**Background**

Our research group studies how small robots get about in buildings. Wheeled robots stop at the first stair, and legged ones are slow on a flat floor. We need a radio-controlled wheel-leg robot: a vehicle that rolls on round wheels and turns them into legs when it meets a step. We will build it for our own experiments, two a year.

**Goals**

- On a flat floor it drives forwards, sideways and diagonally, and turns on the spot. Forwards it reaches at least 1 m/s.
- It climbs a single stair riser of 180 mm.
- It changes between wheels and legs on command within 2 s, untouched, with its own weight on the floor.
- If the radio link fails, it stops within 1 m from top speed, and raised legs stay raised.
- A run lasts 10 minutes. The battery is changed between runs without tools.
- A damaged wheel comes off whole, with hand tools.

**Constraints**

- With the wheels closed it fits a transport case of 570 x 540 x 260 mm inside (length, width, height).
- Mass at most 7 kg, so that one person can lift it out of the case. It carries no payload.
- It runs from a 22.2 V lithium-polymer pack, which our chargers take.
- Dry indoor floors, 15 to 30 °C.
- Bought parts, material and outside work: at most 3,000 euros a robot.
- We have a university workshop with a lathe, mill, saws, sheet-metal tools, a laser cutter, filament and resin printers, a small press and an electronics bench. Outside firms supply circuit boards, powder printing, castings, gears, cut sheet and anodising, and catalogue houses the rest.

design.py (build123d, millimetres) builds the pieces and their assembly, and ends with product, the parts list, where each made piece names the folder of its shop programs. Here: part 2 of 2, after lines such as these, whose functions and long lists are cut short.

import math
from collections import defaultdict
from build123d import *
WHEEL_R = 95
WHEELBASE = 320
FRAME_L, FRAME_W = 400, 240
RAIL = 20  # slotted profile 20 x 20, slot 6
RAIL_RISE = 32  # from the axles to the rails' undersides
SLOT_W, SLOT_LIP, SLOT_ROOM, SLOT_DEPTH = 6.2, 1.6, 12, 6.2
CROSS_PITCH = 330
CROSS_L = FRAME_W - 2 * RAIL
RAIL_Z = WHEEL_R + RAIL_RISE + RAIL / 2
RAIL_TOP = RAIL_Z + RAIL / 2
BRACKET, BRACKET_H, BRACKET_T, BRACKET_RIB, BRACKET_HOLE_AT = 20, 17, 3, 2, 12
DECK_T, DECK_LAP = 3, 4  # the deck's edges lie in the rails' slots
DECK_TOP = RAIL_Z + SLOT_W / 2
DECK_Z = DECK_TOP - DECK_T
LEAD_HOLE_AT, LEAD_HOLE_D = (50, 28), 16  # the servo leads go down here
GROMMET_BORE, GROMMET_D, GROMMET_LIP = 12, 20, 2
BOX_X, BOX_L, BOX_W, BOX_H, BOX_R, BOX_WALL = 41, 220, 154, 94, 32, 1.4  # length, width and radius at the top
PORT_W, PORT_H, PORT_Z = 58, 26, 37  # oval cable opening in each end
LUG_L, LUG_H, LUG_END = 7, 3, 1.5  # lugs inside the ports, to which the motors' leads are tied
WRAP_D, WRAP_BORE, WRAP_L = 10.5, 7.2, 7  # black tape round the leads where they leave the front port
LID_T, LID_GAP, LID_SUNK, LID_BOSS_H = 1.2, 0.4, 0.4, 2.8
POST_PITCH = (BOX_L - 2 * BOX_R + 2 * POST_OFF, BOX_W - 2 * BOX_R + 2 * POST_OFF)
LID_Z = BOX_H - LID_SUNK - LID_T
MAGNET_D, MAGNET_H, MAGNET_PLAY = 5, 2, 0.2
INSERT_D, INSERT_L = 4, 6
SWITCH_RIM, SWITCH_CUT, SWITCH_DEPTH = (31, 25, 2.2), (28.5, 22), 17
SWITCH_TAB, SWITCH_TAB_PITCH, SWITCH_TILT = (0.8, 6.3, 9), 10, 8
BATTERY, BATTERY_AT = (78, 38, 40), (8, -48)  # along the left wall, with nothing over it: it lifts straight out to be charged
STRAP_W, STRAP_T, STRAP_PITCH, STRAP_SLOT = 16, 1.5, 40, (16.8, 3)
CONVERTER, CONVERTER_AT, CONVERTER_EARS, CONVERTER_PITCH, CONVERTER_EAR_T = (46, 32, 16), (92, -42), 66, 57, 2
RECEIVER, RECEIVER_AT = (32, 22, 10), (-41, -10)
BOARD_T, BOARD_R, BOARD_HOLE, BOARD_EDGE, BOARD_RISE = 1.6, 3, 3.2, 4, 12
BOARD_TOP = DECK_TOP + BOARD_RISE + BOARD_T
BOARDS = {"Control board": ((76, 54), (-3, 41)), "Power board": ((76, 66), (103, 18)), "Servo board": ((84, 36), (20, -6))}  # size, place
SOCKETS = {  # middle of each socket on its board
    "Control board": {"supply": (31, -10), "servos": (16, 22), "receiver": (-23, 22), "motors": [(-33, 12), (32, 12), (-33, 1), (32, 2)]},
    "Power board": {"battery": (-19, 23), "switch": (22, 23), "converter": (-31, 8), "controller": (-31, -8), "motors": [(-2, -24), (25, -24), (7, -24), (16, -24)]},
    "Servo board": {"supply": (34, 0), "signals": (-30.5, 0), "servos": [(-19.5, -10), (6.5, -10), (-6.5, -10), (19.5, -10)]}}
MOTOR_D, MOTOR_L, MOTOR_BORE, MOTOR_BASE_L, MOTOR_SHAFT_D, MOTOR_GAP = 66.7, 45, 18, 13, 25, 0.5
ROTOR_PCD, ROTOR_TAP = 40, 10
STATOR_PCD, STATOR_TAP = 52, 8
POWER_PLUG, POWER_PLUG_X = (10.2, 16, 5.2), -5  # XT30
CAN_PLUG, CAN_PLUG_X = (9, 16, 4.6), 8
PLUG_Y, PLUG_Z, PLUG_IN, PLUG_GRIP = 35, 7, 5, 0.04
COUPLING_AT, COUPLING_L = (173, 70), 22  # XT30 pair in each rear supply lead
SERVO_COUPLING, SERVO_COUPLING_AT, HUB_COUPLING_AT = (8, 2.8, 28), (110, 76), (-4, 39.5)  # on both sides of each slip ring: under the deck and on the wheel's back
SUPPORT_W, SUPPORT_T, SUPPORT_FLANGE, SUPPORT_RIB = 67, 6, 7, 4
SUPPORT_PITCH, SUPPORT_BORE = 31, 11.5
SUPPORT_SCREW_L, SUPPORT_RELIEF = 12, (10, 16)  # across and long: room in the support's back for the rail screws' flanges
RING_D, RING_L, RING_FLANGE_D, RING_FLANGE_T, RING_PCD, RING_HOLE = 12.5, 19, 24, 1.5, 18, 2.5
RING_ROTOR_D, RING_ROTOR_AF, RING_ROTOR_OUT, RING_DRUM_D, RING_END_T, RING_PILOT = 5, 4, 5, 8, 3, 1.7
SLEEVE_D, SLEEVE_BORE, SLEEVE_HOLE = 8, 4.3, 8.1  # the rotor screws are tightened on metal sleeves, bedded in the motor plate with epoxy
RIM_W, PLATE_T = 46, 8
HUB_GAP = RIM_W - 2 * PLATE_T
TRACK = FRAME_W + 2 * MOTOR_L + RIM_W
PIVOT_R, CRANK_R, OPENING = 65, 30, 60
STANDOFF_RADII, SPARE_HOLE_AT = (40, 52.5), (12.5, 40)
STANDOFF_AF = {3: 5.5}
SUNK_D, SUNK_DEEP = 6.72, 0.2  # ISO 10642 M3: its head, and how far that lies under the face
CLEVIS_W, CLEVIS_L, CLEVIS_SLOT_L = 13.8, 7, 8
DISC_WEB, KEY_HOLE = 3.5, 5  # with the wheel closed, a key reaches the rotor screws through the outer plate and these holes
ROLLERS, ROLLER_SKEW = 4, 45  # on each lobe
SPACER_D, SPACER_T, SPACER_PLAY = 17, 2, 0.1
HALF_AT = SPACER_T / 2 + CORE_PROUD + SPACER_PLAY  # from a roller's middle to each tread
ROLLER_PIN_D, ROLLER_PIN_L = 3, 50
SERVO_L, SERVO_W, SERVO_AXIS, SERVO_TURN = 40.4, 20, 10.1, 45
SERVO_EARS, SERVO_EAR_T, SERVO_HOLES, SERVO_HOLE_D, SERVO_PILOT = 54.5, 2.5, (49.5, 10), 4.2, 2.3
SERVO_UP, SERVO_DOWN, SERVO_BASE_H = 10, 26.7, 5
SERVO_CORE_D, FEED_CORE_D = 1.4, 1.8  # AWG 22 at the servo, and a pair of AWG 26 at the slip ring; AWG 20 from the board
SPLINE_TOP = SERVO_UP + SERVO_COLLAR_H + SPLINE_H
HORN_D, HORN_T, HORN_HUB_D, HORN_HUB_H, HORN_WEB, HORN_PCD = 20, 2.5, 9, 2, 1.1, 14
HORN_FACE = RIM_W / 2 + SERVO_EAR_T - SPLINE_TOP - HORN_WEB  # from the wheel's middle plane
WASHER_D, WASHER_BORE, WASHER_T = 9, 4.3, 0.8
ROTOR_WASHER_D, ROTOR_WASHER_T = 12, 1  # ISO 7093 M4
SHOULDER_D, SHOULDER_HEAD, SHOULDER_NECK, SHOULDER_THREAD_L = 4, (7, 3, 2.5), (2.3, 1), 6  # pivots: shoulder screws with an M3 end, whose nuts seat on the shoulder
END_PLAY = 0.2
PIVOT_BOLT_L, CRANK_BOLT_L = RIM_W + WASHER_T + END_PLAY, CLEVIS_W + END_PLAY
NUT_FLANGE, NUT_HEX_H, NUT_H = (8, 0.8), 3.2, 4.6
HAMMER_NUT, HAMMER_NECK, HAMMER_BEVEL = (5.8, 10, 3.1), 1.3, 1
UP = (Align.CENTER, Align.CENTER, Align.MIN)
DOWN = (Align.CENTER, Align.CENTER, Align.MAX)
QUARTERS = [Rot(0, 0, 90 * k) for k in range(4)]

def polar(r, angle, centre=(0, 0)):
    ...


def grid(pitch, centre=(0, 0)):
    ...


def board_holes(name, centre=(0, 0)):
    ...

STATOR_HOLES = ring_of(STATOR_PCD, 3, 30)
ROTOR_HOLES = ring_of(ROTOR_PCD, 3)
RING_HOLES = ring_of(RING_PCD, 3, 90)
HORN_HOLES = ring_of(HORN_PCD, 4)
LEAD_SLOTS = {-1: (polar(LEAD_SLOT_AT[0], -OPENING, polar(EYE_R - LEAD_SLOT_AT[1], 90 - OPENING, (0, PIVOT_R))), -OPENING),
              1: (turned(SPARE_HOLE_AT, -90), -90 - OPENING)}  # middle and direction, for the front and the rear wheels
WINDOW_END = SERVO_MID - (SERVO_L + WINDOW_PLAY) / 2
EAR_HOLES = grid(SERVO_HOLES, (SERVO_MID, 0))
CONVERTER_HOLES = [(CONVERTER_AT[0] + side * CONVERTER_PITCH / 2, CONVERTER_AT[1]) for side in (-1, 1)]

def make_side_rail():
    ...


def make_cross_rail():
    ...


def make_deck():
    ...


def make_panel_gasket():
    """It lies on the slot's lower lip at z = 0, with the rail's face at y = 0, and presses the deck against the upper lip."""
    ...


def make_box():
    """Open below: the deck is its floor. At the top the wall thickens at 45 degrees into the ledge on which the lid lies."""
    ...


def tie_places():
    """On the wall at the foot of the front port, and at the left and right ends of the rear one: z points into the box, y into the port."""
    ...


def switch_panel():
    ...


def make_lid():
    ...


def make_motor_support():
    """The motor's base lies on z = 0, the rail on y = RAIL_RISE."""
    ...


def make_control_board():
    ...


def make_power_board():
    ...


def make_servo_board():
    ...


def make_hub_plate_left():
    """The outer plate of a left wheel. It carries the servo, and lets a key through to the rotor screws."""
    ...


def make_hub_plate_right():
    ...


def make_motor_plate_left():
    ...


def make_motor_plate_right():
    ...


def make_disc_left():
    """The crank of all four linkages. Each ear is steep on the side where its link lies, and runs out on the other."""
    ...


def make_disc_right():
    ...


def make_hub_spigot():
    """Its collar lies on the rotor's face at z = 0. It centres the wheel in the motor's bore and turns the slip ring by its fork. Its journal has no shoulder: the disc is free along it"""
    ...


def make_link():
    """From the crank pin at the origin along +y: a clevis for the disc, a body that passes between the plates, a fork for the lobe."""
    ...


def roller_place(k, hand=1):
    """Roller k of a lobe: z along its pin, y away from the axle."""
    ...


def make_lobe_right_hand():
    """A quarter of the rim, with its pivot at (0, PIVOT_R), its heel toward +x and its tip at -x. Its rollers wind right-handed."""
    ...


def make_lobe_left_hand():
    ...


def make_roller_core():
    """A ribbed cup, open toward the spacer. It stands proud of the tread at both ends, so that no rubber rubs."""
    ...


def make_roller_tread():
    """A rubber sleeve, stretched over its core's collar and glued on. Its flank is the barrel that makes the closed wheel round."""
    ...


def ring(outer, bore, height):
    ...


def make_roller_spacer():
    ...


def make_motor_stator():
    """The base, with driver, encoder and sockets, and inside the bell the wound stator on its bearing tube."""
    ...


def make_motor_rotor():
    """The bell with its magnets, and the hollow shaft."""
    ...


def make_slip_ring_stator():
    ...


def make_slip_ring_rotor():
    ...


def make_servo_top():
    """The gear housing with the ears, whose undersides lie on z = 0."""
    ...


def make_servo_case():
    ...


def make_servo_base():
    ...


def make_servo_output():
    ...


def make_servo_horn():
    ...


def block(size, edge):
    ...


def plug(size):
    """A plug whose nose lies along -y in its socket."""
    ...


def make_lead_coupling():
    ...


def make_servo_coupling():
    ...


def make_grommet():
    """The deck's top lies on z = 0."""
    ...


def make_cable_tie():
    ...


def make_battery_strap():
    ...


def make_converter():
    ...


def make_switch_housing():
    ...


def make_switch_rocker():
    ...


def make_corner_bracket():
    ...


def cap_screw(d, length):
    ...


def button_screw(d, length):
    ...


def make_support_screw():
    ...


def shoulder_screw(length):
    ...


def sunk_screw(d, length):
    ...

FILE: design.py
def tapping_screw(d, length):
    with BuildPart() as part:
        with BuildSketch(Plane.XZ):
            Polygon((0, -length), (0.1 * d, -length), (d / 2, 0.8 * d - length), (d / 2, 0), (0.95 * d, 0), (0.95 * d, 0.48 * d), (0.62 * d, 0.83 * d), (0, 0.83 * d), align=None)
        revolve(axis=Axis.Z)
        with Locations(*[Pos(0, 0, 0.83 * d) * quarter for quarter in QUARTERS[:2]]):
            Box(d, d / 4, 0.45 * d, align=DOWN, mode=Mode.SUBTRACT)
    return part.part


def hexagon(d, height):
    with BuildPart() as part:
        with BuildSketch():
            RegularPolygon(STANDOFF_AF[d] / 2, 6, major_radius=False)
        extrude(amount=height)
    return part.part


def lock_nut(d, body_h, height):
    with BuildPart() as nut:
        add(hexagon(d, body_h))
        Cylinder(0.47 * STANDOFF_AF[d], height, align=UP)
        chamfer(nut.edges().group_by(Axis.Z)[-1], 0.5)
        Hole(d / 2)
    return nut.part


def make_flange_nut():
    with BuildPart() as nut:
        add(lock_nut(3, NUT_HEX_H, NUT_H))
        Cylinder(NUT_FLANGE[0] / 2, NUT_FLANGE[1], align=UP)
        Hole(1.5)
    return nut.part


def standoff(d, length, depth):
    with BuildPart() as part:
        Cylinder(0.59 * STANDOFF_AF[d], length, align=UP)
        chamfer(part.edges().filter_by(GeomType.CIRCLE), 0.08 * STANDOFF_AF[d])
        with BuildSketch():
            RegularPolygon(STANDOFF_AF[d] / 2, 6, major_radius=False, rotation=30)
        extrude(amount=length, mode=Mode.INTERSECT)
        with Locations((0, 0, 0), (0, 0, length - depth)):
            Cylinder(d / 2, depth, align=UP, mode=Mode.SUBTRACT)
    return part.part


def pin(d, length, edge):
    with BuildPart() as part:
        Cylinder(d / 2, length, align=UP)
        chamfer(part.edges().filter_by(GeomType.CIRCLE), edge)
    return part.part


def make_rotor_sleeve():
    with BuildPart() as sleeve:
        add(pin(SLEEVE_D, PLATE_T, 0.2))
        Hole(SLEEVE_BORE / 2)
    return sleeve.part


def make_insert():
    with BuildPart() as insert:
        Cylinder(INSERT_D / 2, INSERT_L, align=DOWN)
        Hole(1.5)
    return insert.part


def make_hammer_nut():
    """Its shoulders bear under the slot's lips on z = 0; the slot runs along x."""
    with BuildPart() as nut:
        Box(*HAMMER_NUT, align=DOWN)
        chamfer(nut.edges().filter_by(Axis.X).group_by(Axis.Z)[0], HAMMER_BEVEL)
        Box(HAMMER_NUT[0], HAMMER_NUT[0], HAMMER_NECK, align=UP)
        Hole(2)
    return nut.part


# ---------------------------------------------------------------- assembly

# name, end (-1 front), side (1 left), hand of the rollers (1 right-hand), angle at which the wheel stands
WHEELS = [("front left", -1, 1, 1, -6), ("rear left", 1, 1, -1, -12), ("front right", -1, -1, -1, 164), ("rear right", 1, -1, 1, -1)]
FLIP, WORLD = Rot(180, 0, 0), Location()
X, Y, Z = Vector(1, 0, 0), Vector(0, 1, 0), Vector(0, 0, 1)

places, bodies = defaultdict(list), defaultdict(list)
joins, joints, loops, drives, tyres, cables = [], [], [], [], [], []


def put(name, place, body="chassis"):
    places[name].append(place)
    bodies[body].append(f"{name}-{len(places[name])}")
    return bodies[body][-1]


def spot(frame, point=(0, 0, 0)):
    return [round(v, 4) for v in (frame * Pos(*point)).position]


def way(frame, direction=Z):
    return [round(v, 6) for v in (frame * Pos(*direction)).position - frame.position]


def step(copies, frame=WORLD, direction=Z, travel=30):
    return {"put": copies if isinstance(copies, list) else [copies], "from": way(frame, direction), "travel": travel}


def group(name, first, steps, frame, direction, travel):
    return [{"group": name, "steps": [{"put": [first]}, *steps]}, step("@" + name, frame, direction, travel)]


def hinge(name, on, moves, frame, direction=Z, swing=None):
    joints.append({"name": name, "type": "hinge", "on": on, "moves": moves, "at": spot(frame), "axis": way(frame, direction), **({"range": [0, swing]} if swing else {})})


def course(points):
    """Places and directions along a lead; a point may be given as (point, direction)."""
    aimed = [isinstance(p, tuple) and len(p) == 2 for p in points]
    spots = [Vector(p[0] if aim else p) for p, aim in zip(points, aimed)]
    legs = [(b - a).normalized() for a, b in zip(spots, spots[1:])]
    ways = [Vector(p[1]) if aimed[k] else legs[max(k - 1, 0)] + legs[min(k, len(legs) - 1)] for k, p in enumerate(points)]
    return [(at, along.normalized()) for at, along in zip(spots, ways)]


def cable(d, finish, points, body="chassis"):
    cables.append({"d": d, "finish": finish, "through": [[body, [round(v, 2) for v in at], [round(v, 3) for v in along]] for at, along in course(points)]})


def servo_lead(points, across, body="chassis", d=SERVO_CORE_D, twists=None):
    """A flat lead of return, supply and pulse, whose width starts out along across. twists: the way that it lies at later points, by their number."""
    stations = []
    for n, (at, along) in enumerate(course(points)):
        if twists and n in twists:
            across = twists[n] * math.copysign(1, twists[n].dot(across))
        across = (across - along * across.dot(along)).normalized()
        stations.append((at, along, across))
    for k, finish in enumerate(("#6b2f1a plastic", "#d8381e plastic", "#f08a24 plastic"), -1):
        cable(d, finish, [(at + side * k * d, along) for at, along, side in stations], body)


def corner_frame(end, side):
    """At the middle of a motor's base: y up, z outward."""
    return Pos(end * WHEELBASE / 2, -side * FRAME_W / 2, WHEEL_R) * Rot(0, 0, 90 - 90 * side) * Rot(90, 0, 0)


def wheel_frame(end, side, angle):
    """At the middle of a wheel: z toward the robot's left."""
    return Pos(end * WHEELBASE / 2, -side * TRACK / 2, WHEEL_R) * Rot(90, 0, 0) * Rot(0, 0, angle)


def under_deck(end, side):
    """A servo coupling that lies flat under the deck, with z toward its corner."""
    return Plane((end * SERVO_COUPLING_AT[0], -side * SERVO_COUPLING_AT[1], DECK_Z - SERVO_COUPLING[1] / 2), Y, X * end).location


def coupling_arm(end):
    """The arm of the inner plate that carries the servo's coupling: beside the window's end, on the way to the lead's slot."""
    return QUARTERS[1 if end < 0 else 2]


def behind_wheel(end, side, angle):
    """A servo coupling that lies flat on the wheel's back, beside the motor."""
    return wheel_frame(end, side, angle) * coupling_arm(end) * Pos(*HUB_COUPLING_AT, -side * (RIM_W + SERVO_COUPLING[1]) / 2) * Rot(0, 90, 90)


def wrap_place():
    """Just outside the front port, round the leads that are tied there: z points forward."""
    return Pos(BOX_X, 0, DECK_TOP) * tie_places()[0] * Pos(0, 1, -2 * BOX_WALL) * FLIP


def fit_deck():
    """The deck with all that stands on it. Gives its steps, and those that put in the battery and close the box once it is wired."""
    on_deck = lambda point, rise=0: Pos(*point, DECK_TOP + rise)
    from_below = lambda point, kind="Deck screw": put(kind, Pos(*point, DECK_Z) * FLIP)
    deck = put("Deck", Pos(0, 0, DECK_Z))
    posts = [p for name in BOARDS for p in board_holes(name, BOARDS[name][1])]
    grommet = put("Grommet", on_deck(LEAD_HOLE_AT))
    couplings = [put("Servo coupling", under_deck(end, side)) for _, end, side, *_ in WHEELS]
    steps = [{"put": [deck]}, step(grommet),  # the grommet is pinched oval and goes in edge first
             step(couplings, direction=-Z), step([put("Board standoff", on_deck(p)) for p in posts]),
             step([from_below(p) for p in posts], direction=-Z), step([put(name, on_deck(BOARDS[name][1], BOARD_RISE)) for name in BOARDS]),
             step([put("Board screw", Pos(*p, BOARD_TOP)) for p in posts])]
    receiver, battery = put("Receiver", on_deck(RECEIVER_AT)), put("Battery", on_deck(BATTERY_AT))
    straps = [put("Battery strap", on_deck((BATTERY_AT[0] + s * STRAP_PITCH / 2, BATTERY_AT[1]))) for s in (-1, 1)]
    steps += [step(put("Servo converter", on_deck(CONVERTER_AT))), step([put("Converter nut", on_deck(p, CONVERTER_EAR_T)) for p in CONVERTER_HOLES]),
              step([from_below(p, "Converter screw") for p in CONVERTER_HOLES], direction=-Z), step(receiver, travel=60)]
    joins.append([grommet, deck, "snap"])
    joins.extend([strap, battery, "tie"] for strap in straps)  # closed by hook and loop
    joins.extend([c, deck, "glue"] for c in (receiver, *couplings))  # double-sided tape

    at, corners = on_deck((BOX_X, 0)), grid(POST_PITCH)
    box, lid = put("Box", at), put("Lid", at * Pos(0, 0, LID_Z))
    inserts = [put("Insert", at * Pos(*p) * FLIP) for p in corners]
    lower = [put("Magnet", at * Pos(*p, LID_Z - LID_BOSS_H - MAGNET_H)) for p in corners]
    upper = [put("Magnet", at * Pos(*p, LID_Z - LID_BOSS_H)) for p in corners]
    panel = at * switch_panel()
    pivot = panel * Pos(0, 0, SWITCH_RIM[2] / 2)
    switch = [put("Main switch", panel), put("Main switch rocker", pivot * Rot(0, -SWITCH_TILT, 0), "switch rocker")]
    hinge("main switch", "chassis", "switch rocker", pivot, Y, 2 * SWITCH_TILT)
    ties = [put("Cable tie", at * place * Pos(0, 0, LUG_L / 2)) for place in tie_places()]
    joins.extend([[switch[0], box, "snap"], *([c, box, "tie"] for c in ties), *([c, box, "glue"] for c in lower), *([c, lid, "glue"] for c in upper),
                  *([a, b, "magnet"] for a, b in zip(lower, upper))])
    joins.extend([c, box, "press"] for c in inserts)  # knurled, and melted in with a hot iron
    steps += [*group("box", box, [step(inserts, direction=-Z), step(lower), step(switch, panel, travel=40)], WORLD, Z, 100),
              step([from_below(p) for p in grid(POST_PITCH, (BOX_X, 0))], direction=-Z)]
    wrap = put("Lead wrap", wrap_place())
    return steps, [{"put": [*ties, wrap], "in_place": "tied"}, step(battery, travel=BOX_H), {"put": straps, "in_place": "tied"}, *group("lid", lid, [step(upper, direction=-Z)], WORLD, Z, 20)]


def fit_frame():
    """The rails slide over the deck's edges; a bracket stands outside each corner."""
    steps, closing = [], []
    for end in (-1, 1):
        cross, brackets = put("Cross rail", Pos(end * CROSS_PITCH / 2, 0, RAIL_Z) * Rot(90, 0, 0)), []
        for side in (-1, 1):
            corner = Vector(end * (CROSS_PITCH + RAIL) / 2, side * CROSS_L / 2, RAIL_Z)
            bracket = put("Corner bracket", Plane(corner, X * end, Z * (-end * side)).location)
            for along, out, later in ((Y * -side, X * end, brackets), (X * end, Y * -side, closing)):
                seat = Plane(corner + along * BRACKET_HOLE_AT, along, out).location
                later += [step(put("Hammer nut", seat * Pos(0, 0, -SLOT_LIP)), seat, -X if later is brackets else X),
                          *([step(bracket, seat)] if later is brackets else []), step(put("Bracket screw", seat * Pos(0, 0, BRACKET_T)), seat, travel=15)]
        steps += group(f"cross rail {end + 3 >> 1}", cross, brackets, WORLD, X * end, 30)
    for side in (-1, 1):
        beam = put("Side rail", Pos(0, side * (FRAME_W - RAIL) / 2, RAIL_Z) * Rot(0, 90, 0))
        gasket = put("Panel gasket", Pos(0, side * CROSS_L / 2, RAIL_Z - SLOT_W / 2) * Rot(0, 0, 90 - 90 * side))
        steps += [step(beam, direction=Y * side), step(gasket, direction=Y * -side, travel=8)]
        joins.append([gasket, beam, "snap"])
    return steps + closing


def fit_drive(name, end, side, out):
    """Support, motor, slip ring and spigot. out: the wheel's frame with z outward and x along the servo."""
    at, hub, face = corner_frame(end, side), f"{name} hub", out * Pos(0, 0, -RIM_W / 2)
    seats = [at * Pos(s * SUPPORT_PITCH / 2, RAIL_RISE, -RAIL / 2) * Rot(90, 0, 0) for s in (-1, 1)]
    motor = [put("Wheel motor stator", at), put("Wheel motor rotor", face * Pos(0, 0, -MOTOR_L), hub)]
    back = at * Pos(0, 0, -SUPPORT_T)
    plugs = [put("Motor supply plug", at * Pos(POWER_PLUG_X, PLUG_Y, PLUG_Z)), put("Motor CAN plug", at * Pos(CAN_PLUG_X, PLUG_Y, PLUG_Z))]
    joins.extend([c, motor[0], "press"] for c in plugs)  # pushed in by hand, and held by their contacts and a latch
    drives.append({"joint": f"{name} wheel", "by": motor, "rated": 1.2, "peak": 1.8, "speed": 1920})
    return [step([put("Hammer nut", seat * Pos(0, 0, -SLOT_LIP)) for seat in seats], direction=X * end, travel=70),
            step(put("Motor support", at), at, -Y),
            {"put": [put("Support screw, thread lock", seat * Pos(0, 0, SUPPORT_FLANGE)) for seat in seats], "path": [way(at, -Y * (SUPPORT_SCREW_L + 1)), way(at, -Z * RAIL)]},
            step(motor, at), step([put("Support screw, thread lock", back * Pos(*p) * FLIP) for p in STATOR_HOLES], at, -Z),
            step([put("Slip ring stator", back), put("Slip ring rotor", face * Pos(0, 0, -MOTOR_L - SUPPORT_T), hub)], at, -Z),
            step([put("Slip ring screw", back * Pos(*p, -RING_FLANGE_T) * FLIP) for p in RING_HOLES], at, -Z), step(plugs, at, Y),
            step(put("Hub spigot", face, hub), at, travel=60)]


def fit_bolt(kind, frame, grip, body, washer=True):
    """A shoulder screw from the outside of the wheel. Its nut is run up tight on the shoulder, and leaves the eyes free. Gives the steps."""
    steps = [step(put("Pivot washer", frame * Pos(0, 0, grip / 2), body), frame, travel=10)] if washer else []
    return [*steps, step(put(kind, frame * Pos(0, 0, grip / 2 + WASHER_T * washer), body), frame, travel=grip + 15),
            step(put("Lock nut", frame * FLIP * Pos(0, 0, grip / 2 + END_PLAY), body), frame, -Z, 15)]


def fit_roller(name, frame, lobe, lobe_body):
    """Two halves, each free to turn, and a spacer on a pin, which is pushed into the lobe's slots and fixed there with epoxy. Gives the steps and the two treads."""
    axle = put("Roller pin", frame * Pos(0, 0, -ROLLER_PIN_L / 2), lobe_body)
    steps, treads = [step(put("Roller spacer", frame * Pos(0, 0, -SPACER_T / 2), lobe_body), frame)], []  # the spacer is free to turn too
    for body, half in ((f"{name} left", frame), (f"{name} right", frame * FLIP)):
        core, tread = (put(part, half * Pos(0, 0, HALF_AT), body) for part in ("Roller core", "Roller tread"))
        hinge(body, lobe_body, body, frame)
        joins.append([tread, core, "glue"])
        steps += [step(core, half), step(tread, half)]
        treads.append(tread)
    joins.append([axle, lobe, "glue"])
    return group(name, axle, steps, frame, Y, 25), treads


def fit_wheel(name, end, side, hand, angle):
    """The wheel is built lying on the bench, and goes onto its spigot whole. Its rotor screws are captive behind the disc, and are driven through the key holes.
    The servo is screwed down last, once the disc has centred it on the spigot's journal."""
    at, hub, crank = wheel_frame(end, side, angle), f"{name} hub", f"{name} disc"
    outward = WORLD if side > 0 else FLIP
    out = at * Rot(0, 0, SERVO_TURN) * outward
    arms = [at * quarter for quarter in QUARTERS]
    hinge(f"{name} wheel", "chassis", hub, at)
    hinge(f"{name} legs", hub, crank, at, -Z, OPENING)
    drive = fit_drive(name, end, side, out)

    which = "left" if side > 0 else "right"
    outer, inner = put(f"Hub plate {which}", at * Pos(0, 0, side * HUB_GAP / 2), hub), put(f"Motor plate {which}", at * Pos(0, 0, -side * HUB_GAP / 2), hub)
    sleeves = [put("Rotor sleeve", out * Pos(*p, -RIM_W / 2), hub) for p in ROTOR_HOLES]
    joins.extend([sleeve, inner, "glue"] for sleeve in sleeves)
    posts = [arm * Pos(0, r) * outward for arm in arms for r in STANDOFF_RADII]
    sunk = Pos(0, 0, RIM_W / 2 - SUNK_DEEP)
    steps = [step(sleeves, out), step([put("Hub standoff", p * Pos(0, 0, -HUB_GAP / 2), hub) for p in posts], out),
             step([put("Hub screw, nylon patch", p * FLIP * sunk, hub) for p in posts], out, -Z),
             step([put("Rotor washer", out * Pos(*p, -HUB_GAP / 2), hub) for p in ROTOR_HOLES], out),
             step([put("Rotor screw, nylon patch", out * Pos(*p, ROTOR_WASHER_T - HUB_GAP / 2), hub) for p in ROTOR_HOLES], out)]

    ears = out * Pos(0, 0, RIM_W / 2 + SERVO_EAR_T) * FLIP
    servo = [put(part, ears, hub) for part in ("Servo top", "Servo case", "Servo base")] + [put(part, ears, crank) for part in ("Servo output", "Servo horn")]
    drives.append({"joint": f"{name} legs", "by": [servo[0], servo[3]], "rated": 1, "peak": 3, "speed": 400})
    links = [f"{name} link {k + 1}" for k in range(4)]
    linkage = []
    for arm, link in zip(arms, links):
        crank_pin = arm * Pos(-CRANK_R, 0)
        hinge(link, crank, link, crank_pin, Z, OPENING)
        linkage += [step(put("Link", crank_pin, link), arm, -X), *fit_bolt("Crank bolt", crank_pin * outward, CLEVIS_W, link, washer=False)]
    disc = put(f"Disc {which}", at, crank)
    works = [step(servo, out), step(put("Spline screw, thread lock", ears * Pos(0, 0, SPLINE_TOP + HORN_WEB), crank), out, -Z), *group(f"{name} linkage", disc, linkage, out, -Z, 50),
             step([put("Horn screw, thread lock", out * Pos(*p, HORN_FACE - DISC_WEB) * FLIP, crank) for p in HORN_HOLES], out, -Z)]
    steps += [*group(f"{name} outer plate", outer, works, out, Z, 60), step([put("Hub screw, nylon patch", p * sunk, hub) for p in posts], out)]

    treads = []
    for k, (arm, link) in enumerate(zip(arms, links)):
        leg = f"{name} lobe {k + 1}"
        lobe, rollers = put("Lobe right-hand" if hand > 0 else "Lobe left-hand", arm, leg), []
        pivot, link_pin = arm * Pos(0, PIVOT_R), arm * Pos(-CRANK_R, PIVOT_R)
        hinge(leg, hub, leg, pivot, -Z, OPENING)
        loops.append({"between": [link, leg], "at": spot(link_pin), "axis": way(link_pin)})
        for j in range(ROLLERS):
            roller, pair = fit_roller(f"{name} roller {ROLLERS * k + j + 1}", arm * roller_place(j, hand), lobe, leg)
            rollers, treads = rollers + roller, treads + pair
        steps += [*group(leg, lobe, rollers, arm, Vector(-1, 0.55, 0).normalized(), 70),
                  *fit_bolt("Pivot bolt", pivot * outward, RIM_W, hub), *fit_bolt("Pivot bolt", link_pin * outward, RIM_W, link)]
    tyres.append([f"{name} wheel", *treads])

    coupling = put("Servo coupling", behind_wheel(end, side, angle), hub)
    joins.append([coupling, inner, "glue"])  # double-sided tape under the servo's half
    return [*drive, *group(f"{name} wheel", inner, steps, out, Z, 40), step([put("Servo screw", ears * Pos(*p) * FLIP, hub) for p in EAR_HOLES], out),
            {"put": [coupling], "path": [way(out, Z * -12), way(at * coupling_arm(end), Y * 70)]}]


def coupling_place(side):
    return Pos(COUPLING_AT[0], -side * COUPLING_AT[1], RAIL_TOP + POWER_PLUG[2] / 2)


def socket(name, which, k=None):
    """Where a lead comes down on its socket."""
    (x, y), (u, v) = BOARDS[name][1], SOCKETS[name][which] if k is None else SOCKETS[name][which][k]
    return Vector(x + u, y + v, BOARD_TOP)


def rising(point, height=12):
    return [(point, Z), (point + Z * height, Z)]


def falling(point, height=12):
    return [(point + Z * height, -Z), (point, -Z)]


def wire_box():
    """The leads that stay in the box."""
    for s, finish in ((1, "red plastic"), (-1, "black plastic")):
        start = Vector(BATTERY_AT[0] + BATTERY[0] / 2, BATTERY_AT[1] + 3.6 * s, DECK_TOP + BATTERY[2] - 8)
        cable(3.2, finish, [(start, X), (start + Vector(24 - 3.6 * s, 22 - 3.6 * s, 14), Y), (Vector(80 - 3.6 * s, 15, 188), Y), *falling(socket("Power board", "battery") + X * 3.6 * s, 15)])
        tab = Vector(spot(Pos(BOX_X, 0, DECK_TOP) * switch_panel(), (SWITCH_TAB_PITCH * (s > 0), 0, -SWITCH_DEPTH - SWITCH_TAB[2])))
        cable(3.2, "red plastic", [(tab, -Y), (tab + Vector(16, 2 * s - 14, 0), X), (tab + Vector(95, 2 * s - 14, 2 * s), X), *falling(socket("Power board", "switch") + X * 2.5 * s, 18)])
        flank = Vector(CONVERTER_AT[0] + 2.5 * s, CONVERTER_AT[1] + CONVERTER[1] / 2, DECK_TOP + 7)
        cable(2.4, finish, [*rising(socket("Power board", "converter") + Y * 2.5 * s), Vector(82 + 2.5 * s, 8, 179), (flank + Vector(0, 8, 19), -Z), (flank + Vector(0, 8, 8), -Z), (flank, -Y)])
        outlet = Vector(CONVERTER_AT[0] - CONVERTER[0] / 2, CONVERTER_AT[1] + 10 + 2.5 * s, DECK_TOP + 7)
        cable(3.2, finish, [(outlet, -X), (outlet + Vector(-12, 0, 12), Z), (outlet + Vector(-13, 13, 33 - 1.8 * s), Y), *falling(socket("Servo board", "supply") + Y * 2.5 * s)])
    cable(2, "red plastic", [*rising(socket("Power board", "controller")), (50, 18, 194), *falling(socket("Control board", "supply"))])
    cable(2, "white plastic", [*rising(socket("Control board", "servos")), (6, 48, 181), (-6, 10, 181), *falling(socket("Servo board", "signals"))])
    lead = Vector(RECEIVER_AT[0], RECEIVER_AT[1] + RECEIVER[1] / 2, DECK_TOP + RECEIVER[2] / 2)
    cable(2, "black plastic", [(lead, Y), (lead + Vector(0, 8, 8), Z), (-33, 22, 171), (-27, 48, 176), *falling(socket("Control board", "receiver"))])

def wire_corner(k, name, end, side, hand, angle):
    """Supply and CAN lead of a motor, over the deck; the servo's lead, under it and on through the slip ring."""
    at, port_z, lying = corner_frame(end, side), DECK_TOP + PORT_Z, RAIL_TOP + 3
    supply, can = (Vector(spot(at, (x, PLUG_Y + POWER_PLUG[1] - PLUG_IN, PLUG_Z))) for x in (POWER_PLUG_X, CAN_PLUG_X))
    over = lambda plug_top: [(plug_top + Vector(0, side * 12, 12), Y * -side), (plug_top, -Z)]
    power, bus = socket("Power board", "motors", k), socket("Control board", "motors", k)
    tie = Pos(BOX_X, 0, DECK_TOP) * tie_places()[0 if end < 0 else 1 if side > 0 else 2]
    tied = lambda u, v: [(Vector(spot(tie, (u, v, w))), X * end) for w in (LUG_L, -BOX_WALL, *[-2 * BOX_WALL - WRAP_L] * (end < 0))]
    if end < 0:
        inside = [*rising(power, 22), (power.X - 22, 6 - 5 * side, 200 + 2 * side), (-15, 2 + 3 * side, 188 + 2 * side), *tied(1.8 * side, 0.8)]
        deck = [(-95, 6, 167), (-118, 6, 163), (-141, -9, 152), (-148, -40, lying), (-161, -75, lying)] if side > 0 else \
               [(-102, 3, 154), (-125, 5, 146), (-150, 18, lying), (-159, 45, lying), (-158, 85, lying)]
        cable(3.6, "black rubber", [*inside, *deck, *over(supply)])
        deck = [(-94, -2, 164), (-116, 0, 157), (-136, -16, 148), (-143, -48, 144), (-143, -86, 147)] if side > 0 else \
               [(-102, 9, 153), (-125, 11, 146), (-150, 26, 152), (-167, 52, lying), (-174, 82, lying)]
        cable(1.6, "dark red plastic", [*rising(bus), (-37 - 2 * side, 30 + 4 * side, 179 + 2 * side), (-42 - 2 * side, 9 + side, 175 + 2 * side), *tied(-0.8 * side, 3.1), *deck, *over(can)])
    else:
        middle, outward = coupling_place(side).position, Y * -side
        for s, finish in ((1, "red plastic"), (-1, "black plastic")):
            pair = Vector(2.5 * s * side, 0, 0)  # plus lies on the same pin of each motor's socket
            inside = [*rising(power + Y * 2.5 * s, 12), Vector(power.X + 2, 2 - side * 18, port_z + 1) + Y * 2.5 * s, *tied(1.4 * s * side, 0.5)]
            cable(2.8, finish, [*inside, Vector(166, -side * 38, 166) - pair, (middle - pair - outward * COUPLING_L / 2, outward)])
            cable(2.8, finish, [(middle - pair + outward * COUPLING_L / 2, outward), Vector(167, -side * 100, lying) - pair, *over(supply - pair)])
        cable(1.6, "dark red plastic", [*rising(bus), (55, 36 - 10 * side, 193 + 2 * side), (115, -side * 22, 190), *tied(0, 2.3), (157, -side * 29, 168), (161, -side * 40, 153),
                                        (172, -side * 49, 149), (188, -side * 62, 153), (199, -side * 88, 153), (190, -side * 115, 153), (can + Vector(6, 0, 7), -X), (can, -Z)])
    ends = lambda place: [Vector(spot(place, (0, 0, s * SERVO_COUPLING[2] / 2))) for s in (-1, 1)]
    tail, (near, far) = Vector(spot(at, (0, 0, -SUPPORT_T - RING_L))), ends(under_deck(end, side))
    hole = Vector(LEAD_HOLE_AT[0] + end, LEAD_HOLE_AT[1] - 2.8 * side, DECK_TOP)
    start = socket("Servo board", "servos", k)
    slack = (near + hole) / 2 + Vector(0, -side * 6, -12)
    lay = Y if end > 0 and side > 0 else -Y  # the return comes down on pin 1 of its outlet, and the pulse on pin 3
    servo_lead([(near, X * -end), slack, (hole - Z * (DECK_T + GROMMET_LIP), Z), (hole + Z * 20, Z), ((start.X + hole.X) / 2, (start.Y + hole.Y) / 2, 184 - 1.2 * FEED_CORE_D * k), *falling(start)],
               lay, d=FEED_CORE_D, twists={5: X})
    servo_lead([(far, X * end), (end * 141, -side * 72, 122), (end * 156, -side * 72, 102), (tail + Y * side * 10, Y * -side), (tail, Y * -side)], lay)
    wire_wheel(name, end, side, angle)


def wire_wheel(name, end, side, angle):
    """The slip ring's lead runs through the spigot and over the motor's rim to the coupling; the servo's, from there through a slot in each plate."""
    wheel, (slot, slant), outward, hub = wheel_frame(end, side, angle), LEAD_SLOTS[end], Y * -side, f"{name} hub"
    local = lambda u, v, w: Vector(spot(wheel, (u, v, side * w)))
    toward = lambda turn: local(*polar(1, turn), 0) - local(0, 0, 0)
    window, face, bend = SERVO_TURN + 180, -RIM_W / 2, 3.2 * SERVO_CORE_D
    lying, arm = face + 1, 90 if end < 0 else 180
    onward, coupling = toward(arm + 90 + 90 * end), behind_wheel(end, side, angle).position
    servo_lead([(local(0, 0, face - MOTOR_L - SUPPORT_T + RING_ROTOR_OUT), outward), (local(0, 0, lying - bend), outward), (local(*polar(bend, window), lying), toward(window)),
                (local(*polar(-WINDOW_END, window), lying), toward(window)), (local(*polar(bend - WINDOW_END, window), lying - bend), -outward),
                (local(*polar(42, window + 3 * end), face - 11), toward(window + 50 * end)), local(*polar(47.5, window + 11 * end), face - 5), (coupling - onward * SERVO_COUPLING[2] / 2, onward)],
               toward(window - 90 * end), hub, twists={7: toward(arm + 90)})  # each core meets its own in the coupling
    grommet, back = polar(SERVO_AXIS + 3.5, SERVO_TURN), RIM_W / 2 + SERVO_EAR_T + SERVO_DOWN - SERVO_BASE_H / 2 - 0.5
    behind, loop = ([local(-31, 30, face - 5), local(-9, 47, face - 11)], [local(17, 57, 35), local(35, 45, 37), local(33, 28, 42), local(20, 19, back)]) if end < 0 else \
                   ([local(29, -29, face - 8)], [local(43, -5, 38), local(38, 10, 46), local(26, 19, back)])
    servo_lead([(coupling + onward * SERVO_COUPLING[2] / 2, onward), *behind, *[(local(*slot, w), outward) for w in (face - 1, 1 - face)], *loop, (local(*grommet, back), -toward(SERVO_TURN))],
               toward(arm + 90), hub, twists={len(behind) + 1: toward(slant)})


def thread(d, start, end, male=False):
    return {"male": male, "d": d, "pitch": {3: 0.5, 4: 0.7}[d], "from": list(start), "to": list(end)}


def made(name, material, finish):
    return {name: {"folder": name.lower().replace(" ", "_").replace("-", "_"), "material": material, "finish": finish}}


def unit(bought, material, finish, grams, threads=()):
    return {"bought": bought, "material": material, "finish": finish, "grams": grams, **({"threads": list(threads)} if threads else {})}


def standoff_unit(d, length, depth, grams):
    return unit(f"hexagon standoff M{d} x {length}, female-female, {STANDOFF_AF[d]} across flats, aluminium, anodised brass colour", "aluminium", "brass", grams,
                [thread(d, (0, 0, 0), (0, 0, depth)), thread(d, (0, 0, length), (0, 0, length - depth))])


def shoulder_unit(length, grams):
    return unit(f"shoulder screw {SHOULDER_D} x {length:g}, M3, stainless", "stainless steel", "stainless steel", grams,
                [thread(3, (0, 0, -length - SHOULDER_NECK[1]), (0, 0, -length - SHOULDER_THREAD_L), male=True)])


if __name__ == "__main__":
    deck_steps, last_steps = fit_deck()
    order = deck_steps + fit_frame() + [s for wheel in WHEELS for s in fit_wheel(*wheel)]
    order += [step([put("Lead coupling", coupling_place(side)) for side in (-1, 1)]), *last_steps]  # couplings are held by their leads
    wire_box()
    for index, wheel in enumerate(WHEELS):
        wire_corner(index, *wheel)

    def copies(name, piece):
        return [place * piece for place in places[name]]

    assembly = Compound(children=[
        *copies("Side rail", make_side_rail()),  # Side rail
        *copies("Cross rail", make_cross_rail()),  # Cross rail
        *copies("Corner bracket", make_corner_bracket()),  # Corner bracket
        *copies("Bracket screw", button_screw(4, 8)),  # Bracket screw
        *copies("Hammer nut", make_hammer_nut()),  # Hammer nut
        *copies("Deck", make_deck()),  # Deck
        *copies("Panel gasket", make_panel_gasket()),  # Panel gasket
        *copies("Grommet", make_grommet()),  # Grommet
        *copies("Deck screw", cap_screw(3, 8)),  # Deck screw
        *copies("Box", make_box()),  # Box
        *copies("Lid", make_lid()),  # Lid
        *copies("Cable tie", make_cable_tie()),  # Cable tie
        *copies("Lead wrap", ring(WRAP_D, WRAP_BORE, WRAP_L)),  # Lead wrap
        *copies("Insert", make_insert()),  # Insert
        *copies("Magnet", pin(MAGNET_D, MAGNET_H, 0.2)),  # Magnet
        *copies("Main switch", make_switch_housing()),  # Main switch
        *copies("Main switch rocker", make_switch_rocker()),  # Main switch rocker
        *copies("Control board", make_control_board()),  # Control board
        *copies("Power board", make_power_board()),  # Power board
        *copies("Servo board", make_servo_board()),  # Servo board
        *copies("Board standoff", standoff(3, BOARD_RISE, BOARD_RISE / 2)),  # Board standoff
        *copies("Board screw", cap_screw(3, 6)),  # Board screw
        *copies("Servo converter", make_converter()),  # Servo converter
        *copies("Converter screw", cap_screw(3, 12)),  # Converter screw
        *copies("Converter nut", lock_nut(3, 2.4, 4)),  # Converter nut
        *copies("Receiver", block(RECEIVER, 1.5)),  # Receiver
        *copies("Battery", block(BATTERY, 2)),  # Battery
        *copies("Battery strap", make_battery_strap()),  # Battery strap
        *copies("Motor support", make_motor_support()),  # Motor support
        *copies("Support screw, thread lock", make_support_screw()),  # Support screw, thread lock
        *copies("Wheel motor stator", make_motor_stator()),  # Wheel motor stator
        *copies("Wheel motor rotor", make_motor_rotor()),  # Wheel motor rotor
        *copies("Motor supply plug", plug(POWER_PLUG)),  # Motor supply plug
        *copies("Motor CAN plug", plug(CAN_PLUG)),  # Motor CAN plug
        *copies("Lead coupling", make_lead_coupling()),  # Lead coupling
        *copies("Servo coupling", make_servo_coupling()),  # Servo coupling
        *copies("Slip ring stator", make_slip_ring_stator()),  # Slip ring stator
        *copies("Slip ring rotor", make_slip_ring_rotor()),  # Slip ring rotor
        *copies("Slip ring screw", tapping_screw(2.2, 6.5)),  # Slip ring screw
        *copies("Hub plate left", make_hub_plate_left()),  # Hub plate left
        *copies("Hub plate right", make_hub_plate_right()),  # Hub plate right
        *copies("Motor plate left", make_motor_plate_left()),  # Motor plate left
        *copies("Motor plate right", make_motor_plate_right()),  # Motor plate right
        *copies("Rotor sleeve", make_rotor_sleeve()),  # Rotor sleeve
        *copies("Hub standoff", standoff(3, HUB_GAP, 8)),  # Hub standoff
        *copies("Hub screw, nylon patch", sunk_screw(3, 12)),  # Hub screw, nylon patch
        *copies("Hub spigot", make_hub_spigot()),  # Hub spigot
        *copies("Rotor washer", ring(ROTOR_WASHER_D, WASHER_BORE, ROTOR_WASHER_T)),  # Rotor washer
        *copies("Rotor screw, nylon patch", cap_screw(4, 16)),  # Rotor screw, nylon patch
        *copies("Servo top", make_servo_top()),  # Servo top
        *copies("Servo case", make_servo_case()),  # Servo case
        *copies("Servo base", make_servo_base()),  # Servo base
        *copies("Servo output", make_servo_output()),  # Servo output
        *copies("Servo horn", make_servo_horn()),  # Servo horn
        *copies("Servo screw", tapping_screw(2.9, 9.5)),  # Servo screw
        *copies("Spline screw, thread lock", cap_screw(3, 6)),  # Spline screw, thread lock
        *copies("Horn screw, thread lock", button_screw(3, 6)),  # Horn screw, thread lock
        *copies("Disc left", make_disc_left()),  # Disc left
        *copies("Disc right", make_disc_right()),  # Disc right
        *copies("Link", make_link()),  # Link
        *copies("Crank bolt", shoulder_screw(CRANK_BOLT_L)),  # Crank bolt
        *copies("Pivot bolt", shoulder_screw(PIVOT_BOLT_L)),  # Pivot bolt
        *copies("Pivot washer", ring(WASHER_D, WASHER_BORE, WASHER_T)),  # Pivot washer
        *copies("Lock nut", make_flange_nut()),  # Lock nut
        *copies("Lobe right-hand", make_lobe_right_hand()),  # Lobe right-hand
        *copies("Lobe left-hand", make_lobe_left_hand()),  # Lobe left-hand
        *copies("Roller pin", pin(ROLLER_PIN_D, ROLLER_PIN_L, 0.3)),  # Roller pin
        *copies("Roller spacer", make_roller_spacer()),  # Roller spacer
        *copies("Roller core", make_roller_core()),  # Roller core
        *copies("Roller tread", make_roller_tread()),  # Roller tread
    ])

    MOTOR = "hollow-shaft brushless gimbal motor GM6020, 24 V, 1.2 N m, with bearings, CAN driver and absolute encoder"
    SERVO = "hobby servo standard 65 g, digital, metal gears, potentiometer, 3 N m at 5 V, holds its place without pulses, with round horn"
    SLIP_RING = "capsule slip ring 12.5 mm with flange, 6 ways of 2 A"
    SWITCH = "snap-in battery switch with rocker, 24 V DC, 16 A"
    legs = lambda which, angle: {f"{name} legs": angle for name, *_ in WHEELS if name.startswith(which)}

    product = {
        "name": "Transformable wheel-leg mobile robot with mecanum wheels",
        "yearly": 2,
        "pieces": {
            **made("Side rail", "aluminium 6063-T6", "aluminium"), **made("Cross rail", "aluminium 6063-T6", "aluminium"),
            **made("Deck", "plywood", "maple"), **made("Box", "PLA", "white plastic"), **made("Lid", "PLA", "white plastic"),
            **made("Motor support", "PA12", "black plastic"),
            **made("Control board", "FR4", "green plastic"), **made("Power board", "FR4", "green plastic"), **made("Servo board", "FR4", "green plastic"),
            **made("Hub plate left", "PLA", "white plastic"), **made("Hub plate right", "PLA", "white plastic"),
            **made("Motor plate left", "PETG", "white plastic"), **made("Motor plate right", "PETG", "white plastic"),
            **made("Disc left", "PLA", "white plastic"), **made("Disc right", "PLA", "white plastic"), **made("Link", "PLA", "white plastic"),
            **made("Lobe right-hand", "PLA", "white plastic"), **made("Lobe left-hand", "PLA", "white plastic"),
            **made("Hub spigot", "acetal (POM)", "black plastic"), **made("Roller core", "PA12", "black plastic"), **made("Roller spacer", "PP", "white plastic"),
            **made("Roller tread", "rubber NR", "black rubber"),  # 70 Shore A
            "Wheel motor stator": unit(MOTOR, "aluminium", "black paint", 288, [thread(4, (*p, 0), (*p, STATOR_TAP)) for p in STATOR_HOLES]),
            "Wheel motor rotor": unit(MOTOR, "aluminium", "black paint", 180, [thread(4, (*p, MOTOR_L), (*p, MOTOR_L - ROTOR_TAP)) for p in ROTOR_HOLES]),
            "Motor supply plug": unit("XT30 plug, 15 A, in a black sleeve", "pa66", "black plastic", 1.5),
            "Motor CAN plug": unit("signal plug, 2 ways, latching", "pa66", "white plastic", 0.4),
            "Lead coupling": unit("XT30 in-line plug and socket, 15 A", "pa66", "#f0b323 plastic", 3),
            "Servo coupling": unit("in-line servo plug and socket, keyed and latching, 3 ways, pitch 2.54, 5 A peak", "pa66", "black plastic", 0.8),
            "Grommet": {**unit("rubber grommet for a 16 mm hole, 16 x 12, 3 mm panel", "rubber", "black rubber", 1.3), "flexible": True},
            "Cable tie": {**unit("cable tie 2.5 x 100, nylon, 80 N", "pa66", "black plastic", 0.3), "flexible": True},
            "Lead wrap": unit("cloth harness tape, wound on", "fabric", "black fabric", 0.2),
            "Slip ring stator": unit(SLIP_RING, "abs", "black plastic", 6), "Slip ring rotor": unit(SLIP_RING, "abs", "black plastic", 2),
            "Servo top": unit(SERVO, "pa6, glass-filled", "black plastic", 22), "Servo case": unit(SERVO, "aluminium", "#1c3f9e paint", 35),
            "Servo base": unit(SERVO, "pa6, glass-filled", "black plastic", 5),
            "Servo output": unit(SERVO, "steel", "steel", 3, [thread(3, (0, 0, SPLINE_TOP), (0, 0, SPLINE_TOP - 7))]),
            "Servo horn": unit(SERVO, "aluminium", "aluminium", 2, [thread(3, (*p, SPLINE_TOP + HORN_WEB), (*p, SPLINE_TOP + HORN_WEB - HORN_T)) for p in HORN_HOLES]),
            "Battery": unit("lithium polymer battery 6S, 22.2 V, 1.1 Ah, with 20 A protection board and thermistor, XT60 plug", "lithium polymer", "dark grey plastic", 205),
            "Battery strap": unit("hook-and-loop strap 16 x 200", "fabric", "black fabric", 3),
            "Servo converter": unit("step-down converter 24 V to 5 V, trimmed to 5.5 V, 15 A, 85 W", "aluminium", "aluminium", 42),
            "Receiver": unit("radio receiver 2.4 GHz, S.BUS, 5 V", "abs", "black plastic", 8),
            "Main switch": unit(SWITCH, "pa66", "black plastic", 9.4), "Main switch rocker": unit(SWITCH, "pa66", "black plastic", 3.1),
            "Corner bracket": unit("die-cast corner bracket 20 x 20 x 17 for profile 20", "aluminium", "grey paint", 6),
            "Panel gasket": unit("wedge gasket for panels of 3 in slot 6, by the metre", "rubber EPDM", "black rubber", 4.5),
            "Hammer nut": unit("hammer nut for profile 20, slot 6, M4, steel", "mild steel", "zinc steel", 1.2, [thread(4, (0, 0, HAMMER_NECK), (0, 0, -HAMMER_NUT[2]))]),
            "Hub standoff": standoff_unit(3, HUB_GAP, 8, 1.9), "Board standoff": standoff_unit(3, BOARD_RISE, BOARD_RISE / 2, 0.7),
            "Roller pin": unit("hardened and ground steel shaft 3 h6 x 50", "hardened steel, 60 HRC", "steel", 2.8),
            "Bracket screw": {"bought": "ISO7380 M4x8", "finish": "zinc steel"},
            # Support screws bear on the nylon with a flange, and are tightened to 0.7 N m
            "Support screw, thread lock": unit("flanged button head socket screw M4 x 12, class 10.9, ISO 7380-2", "steel", "blackened steel", 1.7,
                                               [thread(4, (0, 0, 0), (0, 0, -SUPPORT_SCREW_L), male=True)]),
            # Hub and rotor screws are bought with a locking patch on the thread, since a liquid lock would crack the PETG
            "Hub screw, nylon patch": {"bought": "ISO10642 M3x12", "finish": "blackened steel"}, "Rotor screw, nylon patch": {"bought": "ISO4762 M4x16", "finish": "blackened steel"},
            "Spline screw, thread lock": {"bought": "ISO4762 M3x6"}, "Horn screw, thread lock": {"bought": "ISO7380 M3x6"},
            "Crank bolt": shoulder_unit(CRANK_BOLT_L, 2.5), "Pivot bolt": shoulder_unit(PIVOT_BOLT_L, 5.7), "Pivot washer": {"bought": "ISO7089 M4"},
            "Lock nut": unit("flange lock nut M3 with nylon insert, DIN 6926, zinc plated", "mild steel", "zinc steel", 0.7, [thread(3, (0, 0, 0), (0, 0, NUT_H))]),
            "Rotor sleeve": unit("aluminium round spacer M4 x 8, plain, outside 8", "aluminium", "aluminium", 0.77),
            "Rotor washer": unit("large or penny washer ISO7093 M4, 12 x 1, zinc steel", "mild steel", "zinc steel", 0.77),
            "Deck screw": {"bought": "ISO4762 M3x8"}, "Board screw": {"bought": "ISO4762 M3x6"},
            "Converter screw": {"bought": "ISO4762 M3x12"}, "Converter nut": {"bought": "ISO10511 M3"},
            "Servo screw": {"bought": "TAPPING 2.9x9.5"}, "Slip ring screw": {"bought": "TAPPING 2.2x6.5"},
            "Insert": {"bought": "INSERT M3x6"}, "Magnet": {"bought": "MAGNET 5x2"},
        },
        "bodies": bodies, "joins": joins, "joints": joints, "loops": loops, "drives": drives,
        # Open, the lobes lie off centre: they lift the axles from 95 to 118, and the chassis rises and falls on them by 32.
        "rolls": {"along": [-1, 0, 0], "wheels": tyres, "wobbles": True},  # it also runs sideways and turns on the spot
        # Rails: 22.2 V from the battery, by a 15 A fuse and the main switch, feeds the servo converter (3.8 A) and the control board, which makes its own 5 V and 3.3 V.
        # The drive rail, 22.2 V, 9.6 A, follows behind a soft-start MOSFET switch and a changeover relay on the power board: four motors of 2.4 A peak.
        # Stop: at the transmitter's stop button or on loss of the radio link, the control board brakes the wheels over CAN, in 0.8 m from full speed, and then drops the relay.
        # On a step, where the wheels still carry torque, it holds them instead. A reset drops the relay at once, and the main switch cuts all.
        # Dropped, the relay parts the drive rail from the battery and lays it on a 1 ohm resistor, into which the motors brake through their drivers' diodes, with or without a supply.
        # The servos keep their supply through every stop but the main switch's, so that open legs stay open.
        # 5.5 V, 15 A from the converter: four servos of 3.5 A peak, each by a resettable fuse, a current monitor and two paired ways of its slip ring.
        # Leads, contacts, shunt and fuse drop 0.6 V at that peak, and leave the servo 4.9 V. The fuse holds 3 A (2.4 in a box at 50 C), and guards the leads.
        # Open legs ask 1.0 A of a servo while the wheels are in phase, and 2.0 A while two diagonal wheels carry all.
        # The control board reads each servo's current: after 10 s over the rated 1.2 A, or 1 s of stall, it sounds, and lets the legs down slowly onto the wheels.
        # Each motor has its driver and encoder inside, and a CAN pair from the control board. Each servo has a pulse line. The receiver has a serial input.
        "cables": cables,
        "order": order,
        "show": [{"move": {"roll": 300}, "seconds": 1.5}, {"move": legs("front", OPENING), "seconds": 1}, {"move": legs("rear", OPENING), "seconds": 1},
                 {"move": {"roll": 600}, "seconds": 2}, {"move": legs("", 0), "seconds": 1}],
        "spec": {"grams": 5500, "size": [510, 470, 250], "volts": 22.2},
    }
